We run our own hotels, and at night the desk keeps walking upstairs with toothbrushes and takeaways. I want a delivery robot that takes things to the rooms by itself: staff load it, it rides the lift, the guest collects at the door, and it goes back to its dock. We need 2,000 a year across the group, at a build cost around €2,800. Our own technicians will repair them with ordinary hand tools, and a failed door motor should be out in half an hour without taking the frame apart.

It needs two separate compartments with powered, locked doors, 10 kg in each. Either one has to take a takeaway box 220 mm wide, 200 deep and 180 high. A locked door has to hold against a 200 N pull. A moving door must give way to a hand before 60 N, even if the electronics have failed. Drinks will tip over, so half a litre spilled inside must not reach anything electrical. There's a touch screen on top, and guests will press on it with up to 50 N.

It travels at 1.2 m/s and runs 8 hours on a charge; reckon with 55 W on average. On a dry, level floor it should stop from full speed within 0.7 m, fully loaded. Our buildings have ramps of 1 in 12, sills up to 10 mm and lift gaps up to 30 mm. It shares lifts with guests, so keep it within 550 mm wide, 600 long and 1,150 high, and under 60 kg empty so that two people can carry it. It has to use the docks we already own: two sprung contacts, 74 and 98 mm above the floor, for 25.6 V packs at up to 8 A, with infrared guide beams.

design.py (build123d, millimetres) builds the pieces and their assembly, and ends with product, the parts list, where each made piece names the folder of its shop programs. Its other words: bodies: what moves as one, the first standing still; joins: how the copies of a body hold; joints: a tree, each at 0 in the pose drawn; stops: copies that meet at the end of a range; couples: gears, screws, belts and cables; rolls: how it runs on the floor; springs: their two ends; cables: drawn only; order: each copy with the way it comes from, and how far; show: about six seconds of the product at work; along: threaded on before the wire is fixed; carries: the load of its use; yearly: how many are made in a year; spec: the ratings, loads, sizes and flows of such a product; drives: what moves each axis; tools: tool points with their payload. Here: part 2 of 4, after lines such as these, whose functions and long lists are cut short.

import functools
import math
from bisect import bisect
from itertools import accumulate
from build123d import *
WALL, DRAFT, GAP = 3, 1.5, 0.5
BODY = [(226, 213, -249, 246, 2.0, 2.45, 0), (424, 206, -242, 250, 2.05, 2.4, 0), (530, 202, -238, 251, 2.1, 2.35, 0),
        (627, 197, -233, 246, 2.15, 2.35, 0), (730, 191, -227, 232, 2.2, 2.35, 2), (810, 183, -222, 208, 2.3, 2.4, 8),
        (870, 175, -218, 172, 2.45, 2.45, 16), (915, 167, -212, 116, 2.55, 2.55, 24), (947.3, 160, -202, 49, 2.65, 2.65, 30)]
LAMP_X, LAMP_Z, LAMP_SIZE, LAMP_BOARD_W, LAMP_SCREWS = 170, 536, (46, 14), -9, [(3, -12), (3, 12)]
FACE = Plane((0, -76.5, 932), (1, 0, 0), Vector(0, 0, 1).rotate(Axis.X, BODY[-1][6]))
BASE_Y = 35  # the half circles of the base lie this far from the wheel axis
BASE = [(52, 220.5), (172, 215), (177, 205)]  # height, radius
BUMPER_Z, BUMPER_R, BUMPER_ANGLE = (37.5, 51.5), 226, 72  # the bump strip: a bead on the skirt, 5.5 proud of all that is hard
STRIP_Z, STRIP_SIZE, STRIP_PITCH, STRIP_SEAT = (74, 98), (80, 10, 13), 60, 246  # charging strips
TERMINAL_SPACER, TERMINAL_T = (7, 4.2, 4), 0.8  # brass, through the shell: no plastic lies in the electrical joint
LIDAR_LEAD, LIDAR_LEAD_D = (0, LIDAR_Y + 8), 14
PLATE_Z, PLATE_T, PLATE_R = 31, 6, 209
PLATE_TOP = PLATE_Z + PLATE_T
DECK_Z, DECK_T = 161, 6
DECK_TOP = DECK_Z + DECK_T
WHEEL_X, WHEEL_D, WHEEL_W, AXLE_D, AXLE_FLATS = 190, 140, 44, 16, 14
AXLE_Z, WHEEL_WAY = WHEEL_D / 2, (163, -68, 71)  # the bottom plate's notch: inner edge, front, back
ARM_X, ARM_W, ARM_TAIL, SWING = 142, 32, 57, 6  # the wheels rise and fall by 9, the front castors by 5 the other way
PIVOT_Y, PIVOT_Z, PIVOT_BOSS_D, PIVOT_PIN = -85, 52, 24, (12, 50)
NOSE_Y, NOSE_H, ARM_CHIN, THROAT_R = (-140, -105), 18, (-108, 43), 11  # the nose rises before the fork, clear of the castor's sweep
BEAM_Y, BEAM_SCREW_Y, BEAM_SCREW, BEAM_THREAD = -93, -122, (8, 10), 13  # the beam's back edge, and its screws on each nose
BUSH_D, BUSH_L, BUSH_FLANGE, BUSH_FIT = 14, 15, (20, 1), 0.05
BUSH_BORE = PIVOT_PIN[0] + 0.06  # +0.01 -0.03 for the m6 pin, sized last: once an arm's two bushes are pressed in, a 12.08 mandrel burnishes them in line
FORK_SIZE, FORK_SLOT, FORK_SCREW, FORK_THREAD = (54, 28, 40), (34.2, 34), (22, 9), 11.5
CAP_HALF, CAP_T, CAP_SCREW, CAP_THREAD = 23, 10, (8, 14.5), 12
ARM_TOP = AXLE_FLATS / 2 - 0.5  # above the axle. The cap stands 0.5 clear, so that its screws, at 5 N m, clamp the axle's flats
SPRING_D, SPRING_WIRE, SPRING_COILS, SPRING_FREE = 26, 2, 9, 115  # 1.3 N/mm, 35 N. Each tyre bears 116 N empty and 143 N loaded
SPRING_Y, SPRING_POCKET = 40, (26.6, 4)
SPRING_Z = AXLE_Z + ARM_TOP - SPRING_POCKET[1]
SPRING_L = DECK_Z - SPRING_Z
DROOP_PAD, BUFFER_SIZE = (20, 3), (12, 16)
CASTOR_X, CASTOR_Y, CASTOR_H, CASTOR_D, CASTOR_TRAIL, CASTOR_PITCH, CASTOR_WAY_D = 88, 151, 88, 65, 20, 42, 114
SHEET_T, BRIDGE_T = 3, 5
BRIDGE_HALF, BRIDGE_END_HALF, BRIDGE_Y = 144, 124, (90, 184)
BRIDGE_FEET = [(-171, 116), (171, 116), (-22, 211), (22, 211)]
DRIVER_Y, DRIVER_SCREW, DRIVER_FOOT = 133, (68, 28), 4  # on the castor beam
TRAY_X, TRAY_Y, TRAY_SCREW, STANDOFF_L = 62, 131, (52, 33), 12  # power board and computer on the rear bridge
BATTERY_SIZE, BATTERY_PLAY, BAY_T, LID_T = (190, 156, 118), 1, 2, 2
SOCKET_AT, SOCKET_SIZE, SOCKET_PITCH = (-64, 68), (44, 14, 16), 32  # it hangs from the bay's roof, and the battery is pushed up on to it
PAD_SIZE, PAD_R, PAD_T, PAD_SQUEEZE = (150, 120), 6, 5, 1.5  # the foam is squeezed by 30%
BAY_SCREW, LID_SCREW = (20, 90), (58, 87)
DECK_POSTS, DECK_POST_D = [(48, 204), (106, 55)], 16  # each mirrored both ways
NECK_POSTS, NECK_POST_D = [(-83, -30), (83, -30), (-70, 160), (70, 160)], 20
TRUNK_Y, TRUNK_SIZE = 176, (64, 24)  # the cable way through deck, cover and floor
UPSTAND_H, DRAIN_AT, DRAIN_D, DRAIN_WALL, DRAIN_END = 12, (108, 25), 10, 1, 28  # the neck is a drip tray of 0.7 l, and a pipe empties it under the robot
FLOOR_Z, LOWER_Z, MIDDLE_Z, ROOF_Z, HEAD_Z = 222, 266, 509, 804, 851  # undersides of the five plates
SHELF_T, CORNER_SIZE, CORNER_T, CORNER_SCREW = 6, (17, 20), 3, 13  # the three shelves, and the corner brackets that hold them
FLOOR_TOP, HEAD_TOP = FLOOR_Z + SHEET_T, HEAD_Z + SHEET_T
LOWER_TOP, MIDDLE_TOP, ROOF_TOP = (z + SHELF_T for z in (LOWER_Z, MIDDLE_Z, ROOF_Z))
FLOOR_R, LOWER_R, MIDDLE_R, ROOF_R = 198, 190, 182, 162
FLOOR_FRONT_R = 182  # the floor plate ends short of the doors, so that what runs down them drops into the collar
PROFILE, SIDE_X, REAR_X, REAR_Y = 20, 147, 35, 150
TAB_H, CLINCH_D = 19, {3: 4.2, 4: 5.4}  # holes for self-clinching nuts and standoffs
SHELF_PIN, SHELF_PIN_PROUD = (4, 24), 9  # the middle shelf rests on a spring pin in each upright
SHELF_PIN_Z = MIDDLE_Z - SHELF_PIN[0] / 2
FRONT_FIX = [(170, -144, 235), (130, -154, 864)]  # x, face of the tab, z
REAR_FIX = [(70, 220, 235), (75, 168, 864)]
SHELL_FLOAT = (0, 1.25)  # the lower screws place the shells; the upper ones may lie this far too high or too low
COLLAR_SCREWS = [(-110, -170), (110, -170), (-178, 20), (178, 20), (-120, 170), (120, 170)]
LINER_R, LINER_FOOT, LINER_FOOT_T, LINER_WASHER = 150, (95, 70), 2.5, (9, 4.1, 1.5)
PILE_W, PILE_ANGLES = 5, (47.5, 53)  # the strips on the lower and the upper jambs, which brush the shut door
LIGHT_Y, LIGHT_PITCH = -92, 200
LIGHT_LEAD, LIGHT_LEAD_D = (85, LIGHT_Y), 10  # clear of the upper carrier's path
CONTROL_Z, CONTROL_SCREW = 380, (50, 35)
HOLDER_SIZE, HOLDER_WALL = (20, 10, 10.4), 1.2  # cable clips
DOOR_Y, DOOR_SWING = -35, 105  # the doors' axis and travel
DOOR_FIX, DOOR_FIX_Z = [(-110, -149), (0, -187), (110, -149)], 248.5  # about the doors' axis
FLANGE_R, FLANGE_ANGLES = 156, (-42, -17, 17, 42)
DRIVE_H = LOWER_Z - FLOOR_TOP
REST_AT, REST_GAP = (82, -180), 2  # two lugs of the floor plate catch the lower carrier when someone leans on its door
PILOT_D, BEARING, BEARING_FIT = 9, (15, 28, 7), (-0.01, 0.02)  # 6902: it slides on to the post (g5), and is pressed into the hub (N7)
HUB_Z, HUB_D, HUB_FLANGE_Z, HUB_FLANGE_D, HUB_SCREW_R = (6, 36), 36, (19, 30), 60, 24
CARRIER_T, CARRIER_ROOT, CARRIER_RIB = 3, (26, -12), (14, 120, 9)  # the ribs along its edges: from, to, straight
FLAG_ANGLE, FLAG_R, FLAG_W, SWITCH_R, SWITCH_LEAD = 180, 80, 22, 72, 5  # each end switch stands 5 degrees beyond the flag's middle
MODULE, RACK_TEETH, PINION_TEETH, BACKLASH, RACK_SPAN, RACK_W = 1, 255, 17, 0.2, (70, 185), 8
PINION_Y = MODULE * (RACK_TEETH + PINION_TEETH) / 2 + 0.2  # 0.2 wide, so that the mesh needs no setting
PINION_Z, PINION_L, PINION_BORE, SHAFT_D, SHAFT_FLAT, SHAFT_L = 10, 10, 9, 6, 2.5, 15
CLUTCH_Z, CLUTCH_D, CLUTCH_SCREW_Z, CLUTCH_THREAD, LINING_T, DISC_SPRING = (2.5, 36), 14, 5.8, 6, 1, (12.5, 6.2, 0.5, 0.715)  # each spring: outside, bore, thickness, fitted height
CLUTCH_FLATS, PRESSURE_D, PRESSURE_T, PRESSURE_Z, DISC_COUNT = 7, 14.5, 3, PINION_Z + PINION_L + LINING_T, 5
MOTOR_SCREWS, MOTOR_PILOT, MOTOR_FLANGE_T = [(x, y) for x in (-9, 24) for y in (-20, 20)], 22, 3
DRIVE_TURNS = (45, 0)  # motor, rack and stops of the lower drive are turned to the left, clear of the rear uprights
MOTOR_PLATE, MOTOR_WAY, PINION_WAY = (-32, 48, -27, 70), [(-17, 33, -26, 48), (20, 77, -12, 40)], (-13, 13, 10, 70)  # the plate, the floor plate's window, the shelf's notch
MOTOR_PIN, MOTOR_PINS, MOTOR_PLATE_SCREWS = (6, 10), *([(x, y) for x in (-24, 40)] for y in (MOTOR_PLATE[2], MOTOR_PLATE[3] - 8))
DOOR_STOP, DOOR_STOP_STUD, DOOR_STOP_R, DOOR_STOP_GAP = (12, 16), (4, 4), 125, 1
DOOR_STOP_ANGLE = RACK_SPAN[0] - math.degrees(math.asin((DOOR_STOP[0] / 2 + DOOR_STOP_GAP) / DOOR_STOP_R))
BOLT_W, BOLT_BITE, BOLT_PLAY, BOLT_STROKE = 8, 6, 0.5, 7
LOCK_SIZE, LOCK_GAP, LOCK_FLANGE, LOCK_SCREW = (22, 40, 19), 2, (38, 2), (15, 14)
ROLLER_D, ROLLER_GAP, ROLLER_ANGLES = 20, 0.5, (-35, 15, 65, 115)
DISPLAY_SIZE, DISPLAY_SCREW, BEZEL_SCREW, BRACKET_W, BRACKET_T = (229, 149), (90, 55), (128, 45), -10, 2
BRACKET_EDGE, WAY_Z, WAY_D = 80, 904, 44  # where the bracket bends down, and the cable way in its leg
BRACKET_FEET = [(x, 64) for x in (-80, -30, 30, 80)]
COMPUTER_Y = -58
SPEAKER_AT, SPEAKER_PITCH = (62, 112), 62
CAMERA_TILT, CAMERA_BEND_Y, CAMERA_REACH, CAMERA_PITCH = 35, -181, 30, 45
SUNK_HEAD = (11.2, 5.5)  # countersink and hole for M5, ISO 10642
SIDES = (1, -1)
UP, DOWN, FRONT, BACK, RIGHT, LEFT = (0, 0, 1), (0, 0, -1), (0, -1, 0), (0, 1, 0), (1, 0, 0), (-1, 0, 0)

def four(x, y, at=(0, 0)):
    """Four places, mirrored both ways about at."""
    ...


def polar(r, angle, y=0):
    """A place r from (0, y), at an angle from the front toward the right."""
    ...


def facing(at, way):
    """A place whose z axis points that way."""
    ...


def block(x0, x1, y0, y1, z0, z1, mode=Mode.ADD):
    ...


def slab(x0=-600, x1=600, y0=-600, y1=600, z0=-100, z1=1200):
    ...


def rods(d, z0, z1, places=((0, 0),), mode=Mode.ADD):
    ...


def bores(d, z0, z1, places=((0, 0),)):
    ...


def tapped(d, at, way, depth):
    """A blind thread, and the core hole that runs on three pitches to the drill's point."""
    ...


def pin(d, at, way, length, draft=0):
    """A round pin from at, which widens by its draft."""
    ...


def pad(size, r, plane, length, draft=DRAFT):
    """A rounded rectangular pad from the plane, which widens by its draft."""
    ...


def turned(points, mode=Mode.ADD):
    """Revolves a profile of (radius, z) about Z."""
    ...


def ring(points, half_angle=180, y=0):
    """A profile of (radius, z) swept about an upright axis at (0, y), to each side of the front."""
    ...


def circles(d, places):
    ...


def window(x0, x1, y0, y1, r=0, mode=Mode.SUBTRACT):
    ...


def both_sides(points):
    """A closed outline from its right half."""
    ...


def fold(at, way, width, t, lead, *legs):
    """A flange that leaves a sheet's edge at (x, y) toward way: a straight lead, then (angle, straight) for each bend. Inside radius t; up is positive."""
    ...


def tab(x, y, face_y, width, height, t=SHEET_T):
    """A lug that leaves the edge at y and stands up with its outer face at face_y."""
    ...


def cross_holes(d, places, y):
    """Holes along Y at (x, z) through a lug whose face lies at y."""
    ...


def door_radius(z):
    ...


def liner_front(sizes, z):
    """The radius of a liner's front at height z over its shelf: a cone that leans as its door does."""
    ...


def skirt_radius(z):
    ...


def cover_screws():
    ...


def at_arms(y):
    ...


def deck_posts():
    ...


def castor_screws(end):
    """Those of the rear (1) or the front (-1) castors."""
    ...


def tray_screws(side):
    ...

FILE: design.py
def make_castor_bridge():
    t, drop = BRIDGE_T, CASTOR_H - PLATE_TOP
    leg = (-90, drop - 3 * t), (90, 15)
    with BuildPart() as p:
        with BuildSketch() as plan:
            Polygon(*both_sides([(BRIDGE_HALF, BRIDGE_Y[0]), (BRIDGE_HALF, 152), (BRIDGE_END_HALF, BRIDGE_Y[1])]), align=None)
            fillet(plan.vertices().filter_by(lambda v: abs(v.X) > 100), 3)
            circles(5, castor_screws(1))  # M5
            circles(CLINCH_D[3], tray_screws(1) + tray_screws(-1))
        extrude(amount=t)
        for s in SIDES:
            fold((s * BRIDGE_HALF, BRIDGE_FEET[0][1]), (s, 0), 28, t, t, *leg)
        fold((0, BRIDGE_Y[1]), (0, 1), 70, t, t, *leg)
        bores(5.5, -drop - 1, t + 1 - drop, BRIDGE_FEET)
    return p.part


def beam_screws():
    return [place for at in at_arms(BEAM_SCREW_Y) for place in four(*BEAM_SCREW, at)]


def driver_screws():
    return four(*DRIVER_SCREW, (0, -DRIVER_Y))


def make_castor_beam():
    half = ARM_X + ARM_W / 2 + 2
    with BuildPart() as p:
        with BuildSketch() as plan:
            Polygon(*both_sides([(BRIDGE_END_HALF, -BRIDGE_Y[1]), (half, NOSE_Y[0] - 2), (half, BEAM_Y)]), align=None)
            fillet(plan.vertices(), 3)
            circles(6.6, beam_screws())
            circles(5, castor_screws(-1))  # M5
            circles(4, driver_screws())  # M4
        extrude(amount=BRIDGE_T)
    return p.part


BAY_Z = PLATE_Z + BATTERY_SIZE[2] + PAD_T - PAD_SQUEEZE


def socket_screws():
    return [(SOCKET_AT[0] + s * SOCKET_PITCH / 2, SOCKET_AT[1]) for s in SIDES]


def make_battery_bay():
    t, drop = BAY_T, BAY_Z - PLATE_TOP
    half_x, half_y = (v / 2 + BATTERY_PLAY - 2 * t for v in BATTERY_SIZE[:2])
    with BuildPart() as p:
        with BuildSketch():
            RectangleRounded(2 * half_x, 2 * half_y, 8)
            circles(3.4, socket_screws())
        extrude(amount=t)
        for s in SIDES:
            fold((0, s * half_y), (0, s), 70, t, t, (-90, drop - 3 * t), (90, 14))
            fold((s * half_x, 0), (s, 0), 80, t, t, (-90, 24))
        bores(5.5, -drop - 1, t + 1 - drop, four(*BAY_SCREW))
    return p.part


def make_battery_pad():
    with BuildPart() as p:
        with BuildSketch():
            RectangleRounded(*PAD_SIZE, PAD_R)
        extrude(amount=PAD_T)
    return p.part


def make_battery_lid():
    with BuildPart() as p:
        with BuildSketch():
            RectangleRounded(BATTERY_SIZE[0] + 10, BATTERY_SIZE[1] + 8, 8)
            for x, y in four(*LID_SCREW):
                window(x - 10, x + 10, y - 9, y + 9, 3, Mode.ADD)
            circles(5.5, four(*LID_SCREW))
        extrude(amount=LID_T)
    return p.part


def trunk_slot():
    with Locations((0, TRUNK_Y)):
        SlotOverall(*TRUNK_SIZE, mode=Mode.SUBTRACT)


def make_deck():
    with BuildPart() as p:
        with BuildSketch():
            SlotCenterToCenter(2 * BASE_Y, 2 * BASE[-1][1], rotation=90)
            circles(6.6, at_arms(SPRING_Y) + deck_posts())
            circles(9, NECK_POSTS)
            circles(3, cover_screws())  # M3
            circles(LIDAR_LEAD_D, [LIDAR_LEAD])
            trunk_slot()
            circles(DRAIN_D + 1.5, [DRAIN_AT])
        extrude(amount=DECK_T)
    return p.part


def chamfered(steps, edge=0.5):
    """The profile of a shaft from (diameter, from, to) steps, with both ends chamfered."""
    points = [(d / 2, z) for d, z0, z1 in steps for z in (z0, z1)]
    (r0, z0), (r1, z1) = points[0], points[-1]
    return [(0, z0), (r0 - edge, z0), (r0, z0 + edge), *points[1:-1], (r1, z1 - edge), (r1 - edge, z1), (0, z1)]


BUMP = Vector(0, PIVOT_Y, PIVOT_Z) + Vector(0, SPRING_Y - PIVOT_Y, SPRING_Z - PIVOT_Z).rotate(Axis.X, SWING)  # the spring's seat when the arm has risen
SPRING_POST_L = round(DECK_Z - BUFFER_SIZE[1] - BUMP.Z - (SPRING_Y + BUFFER_SIZE[0] / 2 - 1 - BUMP.Y) * math.tan(math.radians(SWING)), 1)  # its buffer ends the arm's rise

# Posts: steps (diameter, from, to), and the threads (diameter, depth) in foot and top
SPRING_POST = [(20, 0, 14), (BUFFER_SIZE[0], 14, SPRING_POST_L)], [(6, 15), (3, 6)]
DECK_POST = [(DECK_POST_D, 0, DECK_Z - PLATE_TOP)], [(6, 15)] * 2
NECK_POST = [(NECK_POST_D, 0, FLOOR_Z - DECK_TOP)], [(8, 19)] * 2
DOOR_POST = [(PILOT_D, 0.5 - SHEET_T, 0), (18, 0, HUB_Z[0]), (BEARING[0] + BEARING_FIT[0], HUB_Z[0], DRIVE_H - 0.2)], [(6, 16)] * 2  # short, so that the shelf clamps spacers and inner rings


def post(steps, threads):
    ends = (steps[0][1], UP), (steps[-1][2], DOWN)
    with BuildPart() as p:
        turned(chamfered(steps))
        add([tapped(d, (0, 0, z), way, depth) for (d, depth), (z, way) in zip(threads, ends)], mode=Mode.SUBTRACT)
    return p.part


def make_spring_post():
    return post(*SPRING_POST)


def make_deck_post():
    return post(*DECK_POST)


def make_neck_post():
    return post(*NECK_POST)


ARM_PIVOT, NOSE_TOP = (PIVOT_Y, PIVOT_Z - AXLE_Z), CASTOR_H - AXLE_Z


def arm_outline():
    """The swing arm from the side, about its axle. Its underside lies level when it has dropped on to its pad."""
    r, (tip, throat) = PIVOT_BOSS_D / 2, NOSE_Y
    under, saddle = Vector(ARM_PIVOT) + Vector(r, 0).rotate(Axis.Z, SWING - 90), ARM_PIVOT[1] + r
    sole = lambda y: (y, under.Y + (y - under.X) * math.tan(math.radians(SWING)))
    with BuildSketch() as side:
        Polygon(sole(PIVOT_Y), sole(ARM_TAIL), (ARM_TAIL, ARM_TOP), (-CAP_HALF - 1, ARM_TOP), (PIVOT_Y, saddle), (throat, saddle),
                (throat, NOSE_TOP), (tip, NOSE_TOP), (tip, NOSE_TOP - NOSE_H), (ARM_CHIN[0], ARM_CHIN[1] - AXLE_Z), align=None)
        fillet(side.vertices().filter_by(lambda v: abs(v.Y - saddle) > 0.1), 2)
        fillet(side.vertices().filter_by(lambda v: abs(v.Y - saddle) < 0.1), THROAT_R)
    return side.sketch.face()


def cross_bore(d, half):
    """A reamed bore along x, with a lead-in at both ends."""
    return ring([(0, -half), (d / 2 + 0.5, -half), (d / 2, 0.5 - half), (d / 2, half - 0.5), (d / 2 + 0.5, half), (0, half)]).rotate(Axis.Y, 90)


def make_swing_arm():
    side, (pocket_d, pocket_depth) = arm_outline(), SPRING_POCKET
    with BuildPart() as p:
        with BuildSketch(Plane.YZ):
            add(side)
        extrude(amount=ARM_W / 2, both=True)
        add(cross_bore(BUSH_D, ARM_W / 2).moved(Pos(0, *ARM_PIVOT)), mode=Mode.SUBTRACT)  # H7
        block(-ARM_W, ARM_W, -AXLE_D / 2 - 0.05, AXLE_D / 2 + 0.05, -AXLE_FLATS / 2, ARM_TOP, Mode.SUBTRACT)
        bores(pocket_d, ARM_TOP - pocket_depth, ARM_TOP, [(0, SPRING_Y)])
        add([tapped(6, (x, y, ARM_TOP), DOWN, CAP_THREAD) for x, y in four(*CAP_SCREW)], mode=Mode.SUBTRACT)
        add([tapped(6, (x, y, NOSE_TOP), DOWN, BEAM_THREAD) for x, y in four(*BEAM_SCREW, (0, BEAM_SCREW_Y))], mode=Mode.SUBTRACT)
    return p.part


def make_pivot_fork():
    (width, length, height), (slot_w, slot_h) = FORK_SIZE, FORK_SLOT
    with BuildPart() as p:
        with BuildSketch():
            RectangleRounded(width, length, 2)
        extrude(amount=height)
        block(-slot_w / 2, slot_w / 2, -length, length, 0, slot_h, Mode.SUBTRACT)
        add(cross_bore(PIVOT_PIN[0], width).moved(Pos(-width / 2, 0, PIVOT_Z - PLATE_TOP)), mode=Mode.SUBTRACT)  # N7; the pin is pressed in from the right
        add([tapped(5, (x, y, 0), UP, FORK_THREAD) for x, y in four(*FORK_SCREW)], mode=Mode.SUBTRACT)
    return p.part


def make_axle_cap():
    with BuildPart() as p:
        with BuildSketch():
            RectangleRounded(ARM_W, 2 * CAP_HALF, 3)
            circles(6.6, four(*CAP_SCREW))
        extrude(amount=CAP_T)
    return p.part


def tube(outside, inside, length):
    with BuildPart() as p:
        with BuildSketch():
            Circle(outside / 2)
            Circle(inside / 2, mode=Mode.SUBTRACT)
        extrude(amount=length)
    return p.part


def make_spring():
    return tube(SPRING_D, SPRING_D - 2 * SPRING_WIRE, SPRING_L)


STRIP_CROWN, STRIP_THREAD = 3, 6.2


def make_charging_strip():
    half, width, height = STRIP_SIZE[0] / 2, *STRIP_SIZE[1:]
    with BuildPart() as p:
        with BuildSketch(Plane.XY.offset(-width / 2)) as plan:
            with BuildLine():
                Polyline((-half, height - STRIP_CROWN), (-half, 0), (half, 0), (half, height - STRIP_CROWN))
                ThreePointArc((half, height - STRIP_CROWN), (0, height), (-half, height - STRIP_CROWN))
            make_face()
            fillet(plan.vertices().group_by(Axis.Y)[-1], 4)
        extrude(amount=width, dir=UP)
        add([tapped(4, (s * STRIP_PITCH / 2, 0, 0), BACK, STRIP_THREAD) for s in (-1, 0, 1)], mode=Mode.SUBTRACT)
    return p.part


# ================================================================ body frame
SIDE_UPRIGHT_L, REAR_UPRIGHT_L, UPRIGHT_THREAD = ROOF_Z - FLOOR_TOP, HEAD_Z - FLOOR_TOP, 15
REAR_UPRIGHTS = [(s * REAR_X, REAR_Y) for s in SIDES]


def upright_outline():
    """20 x 20 profile with four slots for 6 mm T-nuts."""
    side = [(9.5, 10), (3.1, 10), (3.1, 8.2), (5.5, 8.2), (5.5, 6.6), (2.9, 4)]
    side = both_sides(side)
    return [(round(v.X, 3), round(v.Y, 3)) for a in range(0, 360, 90) for v in (Vector(at).rotate(Axis.Z, a) for at in side)]


SIDE_PIN_HOLES, REAR_PIN_HOLES = [SHELF_PIN_Z - foot for foot in (FLOOR_TOP, LOWER_TOP)], [SHELF_PIN_Z - FLOOR_TOP]  # the side uprights stand at two heights


def upright(length, pin_holes):
    with BuildPart() as p:
        with BuildSketch():
            Polygon(*upright_outline(), align=None)
            Circle(2.1, mode=Mode.SUBTRACT)
        extrude(amount=length)
        bores(5, 0, UPRIGHT_THREAD)  # M5
        bores(5, length - UPRIGHT_THREAD, length)
        add([pin(SHELF_PIN[0], (0, -PROFILE / 2, z), BACK, PROFILE) for z in pin_holes], mode=Mode.SUBTRACT)
    return p.part


def make_side_upright():
    return upright(SIDE_UPRIGHT_L, SIDE_PIN_HOLES)


def make_rear_upright():
    return upright(REAR_UPRIGHT_L, REAR_PIN_HOLES)


def about_door(places, side=1):
    """Places of a door drive on the robot's plates. The upper drive (side -1) is the lower one turned over."""
    return [(side * x, DOOR_Y + y) for x, y in places]


def door_stop_places(turn):
    return [polar(DOOR_STOP_R, turn + s * DOOR_STOP_ANGLE) for s in SIDES]


SWITCH_ANGLES = FLAG_ANGLE - SWITCH_LEAD, FLAG_ANGLE + DOOR_SWING + SWITCH_LEAD
LOCK = Rot(0, 0, FLAG_ANGLE - 180) * Pos(-(FLAG_W + BOLT_W) / 2 - BOLT_PLAY, FLAG_R + LOCK_GAP, DRIVE_H) * Rot(0, 180, 0)
LOCK_SCREWS = four(*LOCK_SCREW, (0, LOCK_SIZE[1] / 2))


def switch_screws():
    return [polar(SWITCH_R, a) for a in SWITCH_ANGLES]


def lock_screws():
    return [tuple((LOCK * Pos(at)).position)[:2] for at in LOCK_SCREWS]


def drive_holes(side, turn):
    circles(PILOT_D + 0.2, about_door([(0, 0)]))
    circles(DOOR_STOP_STUD[0], about_door(door_stop_places(turn), side))  # M4
    circles(5.5, [(-side * SIDE_X, DOOR_Y), *REAR_UPRIGHTS])


LOWER_PINION = Pos(0, DOOR_Y) * Rot(0, 0, DRIVE_TURNS[0]) * Pos(0, PINION_Y)


def shell_tabs(level, z):
    """The four lugs of the floor or head plate that the shells are screwed to."""
    for (x, y, height), d, way in ((FRONT_FIX[level], 4.5 + 2 * SHELL_FLOAT[level], -1), (REAR_FIX[level], CLINCH_D[4], 1)):
        for s in SIDES:
            tab(s * x, y - way * 12, y, 16, TAB_H)
        cross_holes(d, [(s * x, height - z) for s in SIDES], y)


def make_floor_plate():
    (front_x, front_y, _), (rear_x, rear_y, _), (rest_x, rest_y) = FRONT_FIX[0], REAR_FIX[0], REST_AT
    with BuildPart() as p:
        with BuildSketch():
            SlotCenterToCenter(2 * BASE_Y, 2 * FLOOR_R, rotation=90)
            window(-220, 220, front_y + 12, -260)
            with Locations((0, DOOR_Y)):
                Circle(FLOOR_FRONT_R)
            for s in SIDES:
                window(s * 150, s * (front_x + 11), front_y + 12, front_y + 50, 0, Mode.ADD)
                window(s * (rear_x - 12), s * 130, rear_y - 12, 260)
                window(s * (rest_x - 12), s * (rest_x + 12), rest_y + 12, -260)
            drive_holes(1, DRIVE_TURNS[0])
            with Locations(LOWER_PINION):
                for part in MOTOR_WAY:
                    window(*part, 3)
                circles(MOTOR_PIN[0], MOTOR_PINS)
                circles(4, MOTOR_PLATE_SCREWS)  # M4
            circles(9, NECK_POSTS)
            circles(3, COLLAR_SCREWS)  # M3
            trunk_slot()
            window(-30, 30, -190, -110, 20)
        extrude(amount=SHEET_T)
        shell_tabs(0, FLOOR_Z)
        for s in SIDES:
            tab(s * rest_x, rest_y + 12, rest_y, 16, SHEET_T + HUB_FLANGE_Z[1] - REST_GAP)
    return p.part


def standoff_places():
    return four(*TRAY_SCREW, (0, COMPUTER_Y))


def speaker_screws():
    return [(SPEAKER_AT[0] + s * SPEAKER_PITCH / 2, SPEAKER_AT[1]) for s in SIDES]


def camera_plane(z=HEAD_Z):
    """The underside of the head plate's tongue, where it begins: y runs along the camera's view."""
    tilt = math.radians(CAMERA_TILT)
    origin = (0, CAMERA_BEND_Y - SHEET_T * math.sin(tilt), z - SHEET_T * (1 - math.cos(tilt)))
    return Plane(origin, (-1, 0, 0), (0, -math.sin(tilt), math.cos(tilt)))


def camera_screws():
    return [(s * CAMERA_PITCH / 2, CAMERA_REACH - 8) for s in SIDES]


def make_head_plate():
    front_y, rear_y = FRONT_FIX[1][1] + 12, REAR_FIX[1][1] - 12
    with BuildPart() as p:
        with BuildSketch() as plan:
            Polygon(*both_sides([(34, CAMERA_BEND_Y + 4), (50, front_y), (144, front_y), (160, -70), (160, 0), (108, 132), (90, rear_y), (60, rear_y), (52, 164)]), align=None)
            fillet(plan.vertices().filter_by(lambda v: abs(v.X) > 100), 4)
            drive_holes(-1, DRIVE_TURNS[1])
            circles(MOTOR_PILOT + 0.2, about_door([(0, PINION_Y)]))
            circles(3, about_door([(x, PINION_Y + y) for x, y in MOTOR_SCREWS], -1))  # M3
            circles(CLINCH_D[3], standoff_places())
            circles(CLINCH_D[4], BRACKET_FEET)
            circles(3, speaker_screws())  # M3
        extrude(amount=SHEET_T)
        shell_tabs(1, HEAD_Z)
        fold((0, CAMERA_BEND_Y + 4), (0, -1), 60, SHEET_T, 4, (-CAMERA_TILT, CAMERA_REACH))
        add([pin(3.4, (x, y, -1), UP, 5).moved(camera_plane(0).location) for x, y in camera_screws()], mode=Mode.SUBTRACT)
    return p.part


def roller_places(side):
    z = MIDDLE_Z - 2 if side > 0 else MIDDLE_TOP + 8
    return about_door([polar(round(door_radius(z) - WALL - ROLLER_D / 2 - ROLLER_GAP, 1), a) for a in ROLLER_ANGLES], side)


def light_screws():
    return [(s * LIGHT_PITCH / 2, LIGHT_Y) for s in SIDES]


def corners(sides):
    """Where a shelf's corner brackets meet the uprights, each with the way that it faces: before the rear uprights, and behind the side uprights that pass the shelf."""
    return [(x, y - PROFILE / 2, -1) for x, y in REAR_UPRIGHTS] + [(s * SIDE_X, DOOR_Y + PROFILE / 2, 1) for s in sides]


def shelf(r, sides, *holes, pinion_way=None):
    """A round shelf, notched for the side uprights that pass it. holes: (diameter, places)."""
    back, notch = REAR_Y - PROFILE / 2 - 1, PROFILE / 2 + 1.5
    with BuildPart() as p:
        with BuildSketch():
            with Locations((0, DOOR_Y)):
                Circle(r)
            window(-150, 150, back, 200)
            window(-50, 50, 90, back, 4, Mode.ADD)
            for s in sides:
                window(s * (SIDE_X - notch), s * 220, DOOR_Y - notch, DOOR_Y + notch, 3)
            if pinion_way:
                with Locations(LOWER_PINION):
                    window(*pinion_way, 8)
            circles(5, [(x, y + way * CORNER_SCREW) for x, y, way in corners(sides)])  # M5
            for d, places in holes:
                circles(d, places)
        extrude(amount=SHELF_T)
    return p.part


def liner_screws():
    return about_door(four(*LINER_FOOT))


def make_lower_shelf():
    return shelf(LOWER_R, [-1], (5.5, [(SIDE_X, DOOR_Y)]), (6.6, [(0, DOOR_Y)]), (4, liner_screws()), (3, about_door(switch_screws() + lock_screws())), pinion_way=PINION_WAY)


def make_middle_shelf():
    return shelf(MIDDLE_R, SIDES, (4, liner_screws()), (5, roller_places(1) + roller_places(-1)), (3, light_screws()), (LIGHT_LEAD_D, [LIGHT_LEAD]))


def make_roof():
    return shelf(ROOF_R, [1], (5.5, [(-SIDE_X, DOOR_Y)]), (6.6, [(0, DOOR_Y)]), (3, about_door(switch_screws() + lock_screws(), -1) + light_screws()), (LIGHT_LEAD_D, [LIGHT_LEAD]))


CONTROL = Plane((0, REAR_Y + PROFILE / 2, CONTROL_Z), (-1, 0, 0), BACK)
CARD_SCREWS = [(s * REAR_X, 52) for s in SIDES]


def make_board_carrier():
    with BuildPart() as p:
        with BuildSketch():
            window(-58, 58, -44, 62, 5, Mode.ADD)
            circles(CLINCH_D[3], four(*CONTROL_SCREW))
            circles(5.5, CARD_SCREWS)
        extrude(amount=SHEET_T)
    return p.part


BRACKET = FACE.offset(BRACKET_W - BRACKET_T)
BRACKET_BEND = BRACKET.from_local_coords((0, BRACKET_EDGE + BRACKET_T, -BRACKET_T))
CABLE_WAY = facing((0, BRACKET_BEND.Y + 2 * BRACKET_T, WAY_Z), BACK)


def make_display_bracket():
    t, edge, tilt = BRACKET_T, BRACKET_EDGE, BODY[-1][6]
    drop = BRACKET_BEND.Z - HEAD_TOP - 2 * t
    with BuildPart() as p:
        with BuildSketch():
            window(-105, 105, -66, edge, 4, Mode.ADD)
            for x, y in four(*BEZEL_SCREW):
                window(math.copysign(90, x), x + math.copysign(8, x), y - 10, y + 10, 4, Mode.ADD)
            window(-60, 60, -35, 45, 10)
            circles(3.4, four(*DISPLAY_SCREW))
            circles(3.9, four(*BEZEL_SCREW))
        extrude(amount=t)
        fold((0, edge), (0, 1), 190, t, t, (-90 - tilt, drop), (90, 66))
        add([pin(4.5, (x, y, HEAD_TOP - 1), UP, 4).moved(BRACKET.location.inverse()) for x, y in BRACKET_FEET], mode=Mode.SUBTRACT)
        add(pin(WAY_D, (0, 0, 1), DOWN, t + 2).moved(BRACKET.location.inverse() * CABLE_WAY), mode=Mode.SUBTRACT)
    return p.part


# ================================================================ door drives
def hub_screws(turn=0):
    return [polar(HUB_SCREW_R, a + turn) for a in (45, 135, 225, 315)]


def make_door_post():
    return post(*DOOR_POST)


SPACER = (18, BEARING[0] + 0.1, DRIVE_H - HUB_Z[1])


def make_door_spacer():
    return tube(*SPACER)


HUB_BORE, BETWEEN_BEARINGS = 24, (HUB_Z[0] + BEARING[2], HUB_Z[1] - BEARING[2])


def bearing_spacer_profile():
    """The outside and the inside, from z = 0 to the middle. Its belt centres it in the hub until the post is in."""
    (r, bore), belt, half = (d / 2 for d in SPACER[:2]), HUB_BORE / 2 - 0.3, (BETWEEN_BEARINGS[1] - BETWEEN_BEARINGS[0]) / 2
    return [(r - 0.2, 0), (r, 0.2), (r, 2), (belt, 4), (belt, half)], [(bore + 0.5, 0), (bore, 0.5), (bore, half)]


def make_bearing_spacer():
    outside, inside = bearing_spacer_profile()
    end, length = [*inside[-2::-1], *outside[:-1]], 2 * outside[-1][1]
    with BuildPart() as p:
        turned([*end, *[(r, length - z) for r, z in end[::-1]]])
    return p.part


def hub_profile():
    (z0, z1), (f0, f1), r, seat, width = HUB_Z, HUB_FLANGE_Z, HUB_D / 2, (BEARING[1] - BEARING_FIT[1]) / 2, BEARING[2]
    outside = [(r - 0.5, z0), (r, z0 + 0.5), (r, f0), (HUB_FLANGE_D / 2 - 0.5, f0), (HUB_FLANGE_D / 2, f0 + 0.5),
               (HUB_FLANGE_D / 2, f1 - 0.5), (HUB_FLANGE_D / 2 - 0.5, f1), (r, f1), (r, z1 - 0.5), (r - 0.5, z1)]
    inside = [(seat + 0.5, z1), (seat, z1 - 0.5), (seat, z1 - width), (HUB_BORE / 2, z1 - width),
              (HUB_BORE / 2, z0 + width), (seat, z0 + width), (seat, z0 + 0.5), (seat + 0.5, z0)]  # seats for 6902 bearings
    return outside, inside

def make_door_hub():
    outside, inside = hub_profile()
    with BuildPart() as p:
        turned(outside + inside)
        bores(4, *HUB_FLANGE_Z, hub_screws())  # M4, for the carrier from one side and the rack from the other
    return p.part


def carrier_middle():
    """What both carriers share: the eye on the hub, and the flag that the end switches see and the lock holds."""
    Circle(32)
    with Locations(Rot(0, 0, FLAG_ANGLE) * Pos(0, -FLAG_R / 2)):
        RectangleRounded(FLAG_W, FLAG_R, 1)
    Circle(HUB_D / 2 + 0.15, mode=Mode.SUBTRACT)
    circles(4.5, hub_screws())


def lightening(half_angle, r0, r1):
    for s in SIDES:
        hole = Face(Wire.make_polygon([polar(r, s * a) for r, a in ((r0, 12), (r1, 4), (r1, half_angle), (r0, half_angle - 6))][::s]))
        add(hole.fillet_2d(4, hole.vertices()), mode=Mode.SUBTRACT)


def carrier_ribs(corner):
    """A rib folded down from each edge, which runs from the root to that corner."""
    start, end, straight = CARRIER_RIB
    along = (Vector(corner) - Vector(CARRIER_ROOT)).normalized()
    middle = Vector(CARRIER_ROOT) + along * ((start + end) / 2)
    for s in SIDES:
        fold((s * middle.X, middle.Y), (-s * along.Y, along.X), end - start, CARRIER_T, CARRIER_T, (-90, straight))


def make_lower_carrier():
    t, (side_x, side_y), (_, middle_y) = CARRIER_T, DOOR_FIX[2], DOOR_FIX[1]
    screw_z, corner = DOOR_FIX_Z - FLOOR_TOP - HUB_FLANGE_Z[1], (side_x + 11, -125)
    with BuildPart() as p:
        with BuildSketch():
            Polygon(*both_sides([(12, middle_y + 3 * t), (60, -170), (side_x - 11, side_y + 3 * t), (side_x + 11, side_y + 3 * t), corner, CARRIER_ROOT]), align=None)
            carrier_middle()
            lightening(34, 60, 152)
        extrude(amount=t)
        carrier_ribs(corner)
        for x, y in DOOR_FIX:
            fold((x, y + 3 * t), (0, -1), 14, t, t, (-90, 9))
            cross_holes(CLINCH_D[3], [(x, screw_z)], y)
    return p.part


def make_upper_carrier():
    corner = polar(FLANGE_R + 6, FLANGE_ANGLES[-1] + 3)
    with BuildPart() as p:
        with BuildSketch():
            with BuildLine():
                Polyline(*both_sides([corner, CARRIER_ROOT]))
                ThreePointArc(corner, (0, -FLANGE_R - 6), (-corner[0], corner[1]))
            make_face()
            carrier_middle()
            lightening(38, 60, 140)
            circles(3.4, [polar(FLANGE_R, a) for a in FLANGE_ANGLES])
        extrude(amount=CARRIER_T, dir=UP)
        carrier_ribs(corner)
    return p.part


def flank(teeth, r):
    """Half a tooth's angle at radius r: a 20 degree involute, thinned by its share of the backlash."""
    base, involute = MODULE * teeth / 2 * math.cos(math.radians(20)), lambda a: math.tan(a) - a
    return math.degrees((math.pi * MODULE - BACKLASH) / (2 * MODULE * teeth) + involute(math.radians(20)) - involute(math.acos(min(base / r, 1))))


def tooth_radii(teeth):
    return MODULE * (teeth / 2 - 1.25), MODULE * (teeth / 2 + 1)


def rack_bay(z, inset):
    r, half = tooth_radii(RACK_TEETH)[0] - 2.4 - inset, (RACK_SPAN[1] - RACK_SPAN[0]) / 6 - 0.7 - inset / 2
    left, middle, right = [(*polar(r, s * half), z) for s in (-1, 0, 1)]
    return Wire([Edge.make_three_point_arc(left, middle, right), *Wire.make_polygon([right, (0, -4.6 - 3 * inset, z), left], close=False).edges()])


def make_door_rack():
    (a0, a1), top, (root, tip), pitch = RACK_SPAN, HUB_FLANGE_Z[0], tooth_radii(RACK_TEETH), 360 / RACK_TEETH
    middles = [a for k in range(-RACK_TEETH, RACK_TEETH) if a0 + pitch / 2 < (a := 180 + (k + 0.5) * pitch) < a1 - pitch / 2]
    teeth = [polar(r, a + s * flank(RACK_TEETH, r)) for a in middles for s, r in ((-1, root), (-1, tip), (1, tip), (1, root))]
    with BuildPart() as p:
        with BuildSketch(Plane.XY.offset(top)):
            Polygon((0, 0), polar(root, a0), *teeth, polar(root, a1), align=None)
        extrude(amount=RACK_W, dir=DOWN)
        for k in (-1, 0, 1):  # cored out between rim and ribs
            add(Solid.make_loft([rack_bay(top - WALL, 0.1), rack_bay(top - RACK_W - 1, 0)], ruled=True).rotate(Axis.Z, (a0 + a1) / 2 + k * (a1 - a0) / 3), mode=Mode.SUBTRACT)
        add(pin(64, (0, 0, top - WALL), DOWN, 6, 1), mode=Mode.SUBTRACT)
        rods(62, top - WALL, top)
        bores(HUB_D + 0.2, 0, top)
        bores(4.3, 0, top, [at for turn in DRIVE_TURNS for at in hub_screws(-turn)])  # four for each drive
    return p.part


def make_door_pinion():
    (root, tip), pitch = tooth_radii(PINION_TEETH), 360 / PINION_TEETH
    base = MODULE * PINION_TEETH / 2 * math.cos(math.radians(20))
    at = lambda a, s, r: polar(r, a + s * flank(PINION_TEETH, r))
    with BuildPart() as p:
        with BuildSketch():
            with BuildLine():
                for a in (k * pitch for k in range(PINION_TEETH)):
                    for s in SIDES:
                        Line(at(a, s, root), at(a, s, base))
                        ThreePointArc(*[at(a, s, r) for r in (base, (base + tip) / 2, tip)])
                    ThreePointArc(at(a, -1, tip), polar(tip, a), at(a, 1, tip))
                    ThreePointArc(at(a, 1, root), polar(root, a + pitch / 2), at(a + pitch, -1, root))
            make_face()
        extrude(amount=PINION_L, dir=UP)
        bores(PINION_BORE, 0, PINION_L)  # H7
    return p.part


JOURNAL_END, FLATS_Z = PRESSURE_Z + PRESSURE_T - 0.8, PINION_Z + PINION_L  # the plate follows 0.8 of wear
CLUTCH_STEPS = [(CLUTCH_D, CLUTCH_Z[0], PINION_Z - LINING_T), (PINION_BORE - 0.04, PINION_Z - LINING_T, JOURNAL_END), (CLUTCH_THREAD, JOURNAL_END, CLUTCH_Z[1])]  # collar, the pinion's journal, M6
CLUTCH_BORE = SHAFT_L + 0.5, SHAFT_D - 0.2  # how far it is reamed, and its drill


def make_clutch_hub():
    foot, r, (reamed, drill) = CLUTCH_Z[0], SHAFT_D / 2, CLUTCH_BORE
    with BuildPart() as p:
        turned(chamfered(CLUTCH_STEPS))
        turned([(0, foot), (r + 0.3, foot), (r, foot + 0.3), (r, reamed), (drill / 2, reamed), (drill / 2, reamed + 0.6), (0, reamed + 0.6 + 0.3 * drill)], Mode.SUBTRACT)  # H7
        add(pin(3, (0, 0, CLUTCH_SCREW_Z), BACK, CLUTCH_D), mode=Mode.SUBTRACT)  # M3 set screw
        for s in SIDES:
            block(s * CLUTCH_FLATS / 2, s * CLUTCH_D, -CLUTCH_D, CLUTCH_D, FLATS_Z, JOURNAL_END, Mode.SUBTRACT)
    return p.part


def make_pressure_plate():
    with BuildSketch() as hole:
        Circle(PINION_BORE / 2 + 0.1)
        Rectangle(CLUTCH_FLATS + 0.2, PRESSURE_D, mode=Mode.INTERSECT)
    with BuildPart() as p:
        with BuildSketch():
            Circle(PRESSURE_D / 2)
            add(hole.sketch, mode=Mode.SUBTRACT)
        extrude(amount=PRESSURE_T)
    return p.part


def make_motor_plate():
    """Two notches find the floor plate's pins, which set the mesh."""
    with BuildPart() as p:
        with BuildSketch():
            window(*MOTOR_PLATE, 3, Mode.ADD)
            circles(MOTOR_PIN[0] + 0.15, MOTOR_PINS)
            circles(4.5, MOTOR_PLATE_SCREWS)
            circles(MOTOR_PILOT + 0.2, [(0, 0)])
            circles(3, MOTOR_SCREWS)  # M3
        extrude(amount=SHEET_T)
    return p.part


# ================================================================ circuit boards
BOARD_T, BOARD_HOLE, LAMP_BOARD_T, LAMP_BOARD_HOLE, BOARD_R = 1.6, 3.2, 1, 2.4, 2
POWER_SIZE, CONTROL_SIZE, LAMP_BOARD_SIZE = (118, 80), (112, 82), (26, 32)
POWER_PLUGS = {"battery": (-34, -31), "drive": (38, -26), "charge": (-53, -12), "switch": (-40, 33), "bumper": (-28.5, 33), "halt": (-11, 33), "trunk": (11, 33), "stop": (35, 33),
               "computer": (53, 17), "sensors": (53, -1), "gauge": (53, -16)}
CONTROL_PLUGS = {"supply": (0, -34), "lower motor": (-28, -35), "lower switches": (28, -35), "upper motor": (28, 35), "upper switches": (-28, 35), "fan": (-8, 35), "head": (6, 34),
                 "right lamp": (-50, 14), "left lamp": (50, 14), "lower light": (-50, -14), "upper light": (-50, 0), "lower lock": (50, -16), "upper lock": (50, -3)}
LAMP_PLUG = (9, 0)


def bare_board(size, d, holes, t=BOARD_T):
    with BuildPart() as p:
        with BuildSketch():
            RectangleRounded(*size, BOARD_R)
            circles(d, holes)
        extrude(amount=t)
    return p.part


def make_power_board():
    return bare_board(POWER_SIZE, BOARD_HOLE, four(*TRAY_SCREW))


def make_control_board():
    return bare_board(CONTROL_SIZE, BOARD_HOLE, four(*CONTROL_SCREW))


def make_lamp_board():
    return bare_board(LAMP_BOARD_SIZE, LAMP_BOARD_HOLE, [(0, y) for _, y in LAMP_SCREWS], LAMP_BOARD_T)


# ================================================================ bought parts, to their outside sizes
CAP_HEADS = {3: (5.5, 3, 2.5), 6: (10, 6, 5)}  # diameter, height, key
BUTTON_HEADS = {3: (5.7, 1.65, 2), 4: (7.6, 2.2, 2.5), 5: (9.5, 2.75, 3), 6: (10.5, 3.3, 4), 8: (14, 4.4, 5)}
PAN_HEADS = {2.2: (4.2, 1.8), 3.5: (6.6, 2.9), 4.2: (8, 3.45)}


def socket(key, top, depth):
    with BuildSketch(Plane.XY.offset(top)) as hexagon:
        RegularPolygon(key / 2, 6, major_radius=False)
    extrude(hexagon.sketch, amount=-depth, mode=Mode.SUBTRACT)


@functools.cache
def make_screw(standard, d, length):
    r, tip = d / 2, 0.12 * d
    shank = [(0, -length), (r - tip, -length), (r, tip - length), (r, 0)]
    with BuildPart() as p:
        if standard == "ISO4762":
            head, h, key = CAP_HEADS[d]
            turned([*shank, (head / 2, 0), (head / 2, 0.9 * h), (0.45 * head, h), (0, h)])
            socket(key, h, 0.55 * h)
        elif standard == "ISO7380":
            head, h, key = BUTTON_HEADS[d]
            turned([*shank, (head / 2, 0), (head / 2, 0.15 * h), (0.44 * head, 0.45 * h), (0.63 * key, h), (0, h)])
            socket(key, h, 0.6 * h)
        elif standard == "ISO10642":
            head = SUNK_HEAD[0] / 2
            turned([*shank[:-1], (r, r - head), (head, 0), (0, 0)])
            socket(0.6 * d, 0, 0.4 * d)
        elif standard == "ISO4026":
            turned([*shank, (0, 0)])
            socket(r, 0, 0.4 * length)
        else:
            head, h = PAN_HEADS[d]
            turned([(0, -length), (0.1 * d, -length), (r, 0.8 * d - length), (r, 0), (head / 2, 0), (head / 2, 0.55 * h), (head / 3, h), (0, h)])
            for x, y in ((0.25 * head, 0.06 * head), (0.06 * head, 0.25 * head)):
                block(-x, x, -y, y, h / 2, h, Mode.SUBTRACT)
    return p.part


WASHER_T = 1.6


def make_washer():
    return tube(12, 6.4, WASHER_T)


def make_shell_washer():
    return tube(12, 4.3, WASHER_T)


def make_liner_washer():
    return tube(*LINER_WASHER)


def pile_strip(sizes):
    """It is stuck to a liner's jamb, and is drawn as the shut door presses it."""
    shelf_top, lift, height, _, _ = sizes
    back = [(liner_front(sizes, z), z) for z in (height, lift)]
    pile = [(door_radius(shelf_top + z) - WALL, z) for z in (lift + (height - lift) * k / 4 for k in range(5))]
    with BuildPart() as p:
        add(ring(back + pile, math.degrees(PILE_W / (back[0][0] + back[1][0]))))
    return p.part


def make_lining():
    return tube(CLUTCH_D, PINION_BORE + 0.1, LINING_T)


def make_disc_spring():
    outside, bore, t, height = DISC_SPRING
    with BuildPart() as p:
        turned([(outside / 2, 0), (outside / 2, t), (bore / 2, height), (bore / 2, height - t)])
    return p.part


def make_lock_nut():
    with BuildPart() as p:
        with BuildSketch():
            RegularPolygon(5, 6, major_radius=False)
        extrude(amount=5.2)
        turned([(0, 5.2), (4.7, 5.2), (4, 7), (0, 7)])
        bores(CLUTCH_THREAD, 0, 7)
    return p.part


def make_pivot_pin():
    with BuildPart() as p:
        turned(chamfered([(PIVOT_PIN[0], 0, PIVOT_PIN[1])], 1.2))
    return p.part


def spring_pin(d, length):
    with BuildPart() as p:
        turned(chamfered([(d + 0.04, 0, length)]))
        bores(d - 1.6, 0, length)
    return p.part


def make_droop_pad():
    d, t = DROOP_PAD
    with BuildPart() as p:
        turned([(0, 0), (d / 2, 0), (0.42 * d, -t), (0, -t)])
    return p.part


def make_standoff():
    return tube(CLINCH_D[3], 3, STANDOFF_L)


CLINCH_BODIES = {3: (6.3, 1.5), 4: (7.9, 2)}  # diameter, height


def clinch_nut(d):
    shank, r, h = CLINCH_D[d] / 2, CLINCH_BODIES[d][0] / 2, CLINCH_BODIES[d][1]
    with BuildPart() as p:
        turned([(d / 2, -0.9), (shank, -0.9), (shank, 0), (r, 0), (r, h), (d / 2, h)])
    return p.part


def insert(length):
    with BuildPart() as p:
        turned([(1.5, -length), (2, -length), (2, 0), (1.5, 0)])
    return p.part


def make_terminal_spacer():
    return tube(*TERMINAL_SPACER)


def make_corner_bracket():
    """It stands on z = 0, with its back on y = 0."""
    (width, leg), t = CORNER_SIZE, CORNER_T
    with BuildPart() as p:
        with BuildSketch(Plane.YZ):
            Polygon((0, 0), (leg, 0), (leg, t), (t, leg), (0, leg), align=None)
        extrude(amount=width / 2, both=True)
        block(-6, 6, t, leg, t, leg, Mode.SUBTRACT)
        bores(5.5, 0, t, [(0, CORNER_SCREW)])
        cross_holes(5.5, [(0, CORNER_SCREW)], 0)
    return p.part


def make_cable_clip():
    """It is stuck to z = 0; the cables run along y."""
    (width, length, h), t = HOLDER_SIZE, HOLDER_WALL
    with BuildPart() as p:
        with BuildSketch(Plane.XZ):
            window(-width / 2, width / 2, 0, h, 0, Mode.ADD)
            window(t - width / 2, width / 2 - t, t, h - t)
            window(0, width, t, 2 * t)
        extrude(amount=length / 2, both=True)
    return p.part


def make_t_nut():
    """z = 0 is the upright's face; the slot runs along y."""
    with BuildPart() as p:
        with BuildSketch(Plane.XZ):
            Polygon(*both_sides([(3, -5.6), (5, -3.4), (5, -1.8), (2.9, -1.8), (2.9, -0.4)]), align=None)
        extrude(amount=6, both=True)
        bores(5, -6, 0)
    return p.part


def make_bush():
    """Its flange stands on z = 0."""
    bore, seat, (flange_d, t) = BUSH_BORE, BUSH_D + BUSH_FIT, BUSH_FLANGE
    with BuildPart() as p:
        turned([(bore / 2, t - BUSH_L), (seat / 2, t - BUSH_L), (seat / 2, 0), (flange_d / 2, 0), (flange_d / 2, t), (bore / 2, t)])
    return p.part


def make_bearing_inner():
    return tube(19.2, BEARING[0], BEARING[2])


def make_bearing_outer():
    return tube(BEARING[1], 19.7, BEARING[2])


# The hub motor lies along Z, which points outward from the wheel's middle.
AXLE_END, RIM_D, MAGNET_D, CORE_W = ARM_X - ARM_W / 2 - 1 - WHEEL_X, 112, 102, 24
STATOR_BORE, BRAKE_D, BRAKE_Z, BRAKE_DISC_D, BRAKE_DISC_Z = 76, 71, (-8.5, 10.5), 62, (5, 8)  # the brake lies inside the stator


def make_hub_axle():
    shoulder, seat, web = ARM_X + ARM_W / 2 - WHEEL_X, STATOR_BORE / 2, BRAKE_Z[0]
    with BuildPart() as p:
        turned([(4, AXLE_END), (AXLE_D / 2, AXLE_END), (AXLE_D / 2, -24), (8.5, -24), (8.5, -11), (11, -11), (11, -10.5), (22, -10.5), (22, -CORE_W / 2), (seat, -CORE_W / 2),
                (seat, CORE_W / 2), (seat - 2, CORE_W / 2), (seat - 2, web), (11, web), (11, 11), (8.5, 11), (8.5, 21), (0, 21), (0, -5), (4, -5)])
        for s in SIDES:
            block(s * AXLE_FLATS / 2, s * 9, -9, 9, AXLE_END, shoulder, Mode.SUBTRACT)
    return p.part


def make_hub_stator():
    with BuildPart() as p:
        with BuildSketch():
            Circle(MAGNET_D / 2 - 0.5)
            Circle(STATOR_BORE / 2, mode=Mode.SUBTRACT)
            with PolarLocations(MAGNET_D / 2, 24):
                Rectangle(6, 2.5, mode=Mode.SUBTRACT)
        extrude(amount=CORE_W / 2, both=True)
        with BuildSketch():  # the coils' ends
            with PolarLocations(45, 24):
                Rectangle(8, 9)
        extrude(amount=CORE_W / 2 + 4, both=True)
    return p.part


def make_hub_brake():
    """Coil, springs, armature and end plate: without current they clamp the disc."""
    r, (z0, z1), room, (near, far) = BRAKE_D / 2, BRAKE_Z, BRAKE_DISC_D / 2 + 1, (z + s * 0.1 for z, s in zip(BRAKE_DISC_Z, (-1, 1)))
    with BuildPart() as p:
        turned([(11, z0), (r, z0), (r, z1), (23, z1), (23, far), (room, far), (room, near), (11, near)])
    return p.part


def make_hub_brake_disc():
    """It is splined to the rotor's boss"""
    with BuildPart() as p:
        rods(BRAKE_DISC_D, *BRAKE_DISC_Z)
        bores(42, *BRAKE_DISC_Z)
    return p.part


def make_hub_rotor():
    rim, magnets, w = RIM_D / 2, MAGNET_D / 2, WHEEL_W / 2
    with BuildPart() as p:
        turned([(rim, 3 - w), (rim, w), (40, w + 1), (22, w + 5), (0, w + 5), (0, w + 1), (14, w + 1), (14, 21), (17.5, 21), (17.5, BRAKE_DISC_Z[0] + 0.5), (21, BRAKE_DISC_Z[0] + 0.5), (21, w - 2),
                (magnets + 3, w - 3), (magnets + 3, CORE_W / 2), (magnets, CORE_W / 2), (magnets, -CORE_W / 2), (magnets + 3, -CORE_W / 2), (magnets + 3, 3 - w)])
    return p.part


def make_hub_cover():
    w = WHEEL_W / 2
    with BuildPart() as p:
        turned([(8.6, -w - 2), (22, -w - 2), (24, -w), (RIM_D / 2, -w), (RIM_D / 2, 3 - w), (21, 3 - w), (21, -11), (17.5, -11), (17.5, -21), (14, -21), (14, -w), (8.6, -w)])
        rods(5, -w - 1.6, -w, [polar(53, a) for a in range(0, 360, 60)])
    return p.part


def make_tyre():
    r, w = WHEEL_D / 2, WHEEL_W / 2
    tread = [at for z in (-9, 0, 9) for at in ((r, z - 1), (r - 1.5, z - 1), (r - 1.5, z + 1), (r, z + 1))]
    with BuildPart() as p:
        turned([(RIM_D / 2, -w), (r - 6, -w), (r - 2, 2 - w), (r, 7 - w), *tread, (r, w - 7), (r - 2, w - 2), (r - 6, w), (RIM_D / 2, w)])
    return p.part


def make_hub_bearing_inner():
    return tube(22.8, 17, 10)  # 6003


def make_hub_bearing_outer():
    return tube(35, 23.4, 10)


CASTOR_PLATE_T, CASTOR_W, CROWN_Z = 3.5, 24, (CASTOR_H - 13, CASTOR_H - 8)


def make_castor_plate():
    top, (z0, z1) = CASTOR_H - CASTOR_PLATE_T, CROWN_Z
    with BuildPart() as p:
        with BuildSketch(Plane.XY.offset(top)):
            RectangleRounded(55, 55, 5)
            circles(5.5, four(CASTOR_PITCH / 2, CASTOR_PITCH / 2))
        extrude(amount=CASTOR_PLATE_T)
        turned([(0, z0 - 3), (9, z0 - 3), (9, z0 - 0.1), (5, z0 - 0.1), (5, z1), (20, z1), (20, top), (0, top)])
    return p.part


def make_castor_fork():
    axle, (z0, z1), cheek = (CASTOR_TRAIL, CASTOR_D / 2), CROWN_Z, CASTOR_W / 2 + 0.5
    with BuildPart() as p:
        turned([(5.05, z0), (22, z0), (22, z1 - 0.05), (5.05, z1 - 0.05)])
        for x in (-cheek - 2.5, cheek):
            with BuildSketch(Plane.YZ.offset(x)):
                Polygon((-15, z0 + 1), (axle[0] - 8, axle[1] - 6), (axle[0] + 6, axle[1] - 8), (axle[0] + 10, axle[1] + 2), (15, z0 + 1), align=None)
            extrude(amount=2.5)
        add(pin(6, (-cheek - 3.5, *axle), (1, 0, 0), 2 * cheek + 7))
    return p.part


def make_castor_wheel():
    r, w = CASTOR_D / 2, CASTOR_W / 2
    half = [(3.05, w + 0.4), (7, w + 0.4), (8, w - 3), (r - 9, w - 3), (r - 8, w), (r - 3, w), (r, w - 4)]
    with BuildPart() as p:
        turned([*half, *[(x, -z) for x, z in half[::-1]]])
    return p.part


def make_roller_stud():
    with BuildPart() as p:
        turned([(0, -SHELF_T), (2.5, -SHELF_T), (2.5, 0), (4.5, 0), (4.5, 1.95), (3, 1.95), (3, 8.05), (4.5, 8.05), (4.5, 9.5), (0, 9.5)])
        socket(3, 9.5, 2.5)
    return p.part


def make_roller():
    r = ROLLER_D / 2
    with BuildPart() as p:
        turned([(3.03, 2), (r - 1, 2), (r, 3.5), (r, 6.5), (r - 1, 8), (3.03, 8)])
    return p.part


def make_gearmotor():
    """The mounting face is z = 0."""
    with BuildPart() as p:
        block(-15, 31, -16, 16, -25, 0)
        block(-15, 30, -24, 24, -MOTOR_FLANGE_T, 0)
        turned(chamfered([(MOTOR_PILOT, -1, 2)]))
        add([pin(24.4, (31, 3, -12.6), (1, 0, 0), 31), pin(22, (62, 3, -12.6), (1, 0, 0), 12)])  # motor and encoder
        bores(3.2, -MOTOR_FLANGE_T, 0, MOTOR_SCREWS)
        bores(SHAFT_D + 0.04, -22, 2)
        bores(24, -14.05, -7.95)
    return p.part


def make_gearmotor_shaft():
    with BuildPart() as p:
        rods(SHAFT_D - 0.02, -21, SHAFT_L)
        rods(23, -14, -8)  # worm wheel
        block(-4, 4, SHAFT_FLAT, 4, 3, SHAFT_L, Mode.SUBTRACT)
    return p.part


def make_buffer():
    r, h = BUFFER_SIZE[0] / 2, BUFFER_SIZE[1]
    with BuildPart() as p:
        turned([(0, -4), (1.5, -4), (1.5, 0), (r, 0), (r, h - 1), (r - 1, h), (0, h)])
    return p.part


def make_door_stop():
    """Its steel foot seats on the plate; core and jacket are drawn as one"""
    (r, h), (stud_r, stud_l) = ((d / 2, length) for d, length in (DOOR_STOP, DOOR_STOP_STUD))
    with BuildPart() as p:
        turned([(0, -stud_l), (stud_r - 0.5, -stud_l), (stud_r, 0.5 - stud_l), (stud_r, 0), (r, 0), (r, h - 0.5), (r - 0.5, h), (0, h)])
        socket(3, h, 3)
    return p.part


def make_end_switch():
    """Flat inductive switch; its screw is at the origin, and it senses 12 toward +y."""
    with BuildPart() as p:
        block(-6, 6, -7, 20, 0, 7)
        bores(3.3, 0, 7)
        bores(6.2, 5, 7)
    return p.part


BOLT_Z = DRIVE_H - HUB_FLANGE_Z[1] - CARRIER_T / 2  # level with the flag


def make_lock_body():
    """Its flange lies on z = 0, and its bolt leaves the face y = 0."""
    (width, length, height), (flange, t), way = LOCK_SIZE, LOCK_FLANGE, BOLT_W / 2 + 0.05
    with BuildPart() as p:
        block(-width / 2, width / 2, 0, length, 0, height)
        block(-flange / 2, flange / 2, 0, length, 0, t)
        block(-way, way, 0, length / 2 + BOLT_STROKE, BOLT_Z - way, BOLT_Z + way, Mode.SUBTRACT)
        add(pin(3.1, (0, 0, BOLT_Z), BACK, length), mode=Mode.SUBTRACT)
        bores(3.4, 0, t, LOCK_SCREWS)
    return p.part


def make_lock_bolt():
    """The closing flag rides up its bevel. Without power it is drawn by the knob on its tail, with the rear shell off."""
    half, tip, length = BOLT_W / 2, -LOCK_GAP - BOLT_BITE, LOCK_SIZE[1]
    with BuildPart() as p:
        with BuildSketch(Plane.XY.offset(BOLT_Z)):
            Polygon((-half, tip), (1 - half, tip), (half, tip + BOLT_W - 1), (half, length / 2), (-half, length / 2), align=None)
        extrude(amount=half, both=True)
        add([pin(3, (0, length / 2, BOLT_Z), BACK, length / 2), pin(5, (0, length, BOLT_Z), BACK, 6, 10)])
    return p.part


def make_bump_strip():
    """Stuck round the front skirt."""
    (z0, z1), r = BUMPER_Z, (BUMPER_Z[1] - BUMPER_Z[0]) / 2
    with BuildPart() as p:
        with BuildSketch(Plane.XZ):
            with BuildLine():
                Polyline((BUMPER_R - r, z1), (skirt_radius(z1), z1), (skirt_radius(z0), z0), (BUMPER_R - r, z0))
                ThreePointArc((BUMPER_R - r, z0), (BUMPER_R, z0 + r), (BUMPER_R - r, z1))
            make_face()
        revolve(axis=Axis.Z, revolution_arc=2 * BUMPER_ANGLE)
    return p.part


SOCKET_Z = BAY_Z - SOCKET_SIZE[2]


def socket_pins(play=0.0):
    """What reaches from the socket's underside into the battery: the contacts' shroud, and two guide pins that find it."""
    guide = ring([(0, 0), (3 + play, 0), (3 + play, -12), (1 + play, -16 - play), (0, -16 - play)])
    return [slab(-10 - play, 10 + play, -4 - play, 4 + play, -10 - play, 0), *[guide.moved(Pos(s * SOCKET_PITCH / 2, 0)) for s in SIDES]]


def make_battery_socket():
    length, width, height = SOCKET_SIZE
    with BuildPart() as p:
        block(-length / 2, length / 2, -width / 2, width / 2, 0, height)
        add(socket_pins())
        bores(3, height - 8, height, [(s * SOCKET_PITCH / 2, 0) for s in SIDES])
    return p.part


def make_battery():
    (x, y), (length, width, _), mouth = SOCKET_AT, SOCKET_SIZE, SOCKET_Z - PLATE_Z
    with BuildPart() as p:
        with BuildSketch():
            RectangleRounded(*BATTERY_SIZE[:2], 6)
        extrude(amount=BATTERY_SIZE[2])
        chamfer(p.edges().group_by(Axis.Z)[-1], 3)
        block(x - length / 2 - 2, x + length / 2 + 2, y - width / 2 - 1, BATTERY_SIZE[1], mouth - 0.5, BATTERY_SIZE[2], Mode.SUBTRACT)
        with Locations((x, y, mouth)):
            add(socket_pins(0.2), mode=Mode.SUBTRACT)
        add(pad((100, 56), 10, Plane.XY, 28, -5), mode=Mode.SUBTRACT)  # the sunk handle
        block(-52, 52, -7, 7, 0, 8)
    return p.part


def make_servo_driver():
    with BuildPart() as p:
        block(-75, 75, -42, 42, 0, DRIVER_FOOT)
        block(-61, 61, -42, 42, DRIVER_FOOT, 24)
        for x in range(-54, 55, 9):
            block(x - 1, x + 1, -42, 20, 24, 31)
        bores(4.5, 0, DRIVER_FOOT, four(*DRIVER_SCREW))
    return p.part


def make_computer():
    """Single-board computer with its heat sink and sockets."""
    with BuildPart() as p:
        block(-56, 56, -38, 38, 0, BOARD_T)
        block(-32, 32, -30, 18, BOARD_T, 8)
        for x in range(-30, 31, 6):
            block(x - 0.8, x + 0.8, -30, 18, 8, 22)
        block(-42, 42, 22, 38, BOARD_T, 15)
        bores(3.2, 0, BOARD_T, four(*TRAY_SCREW))
    return p.part
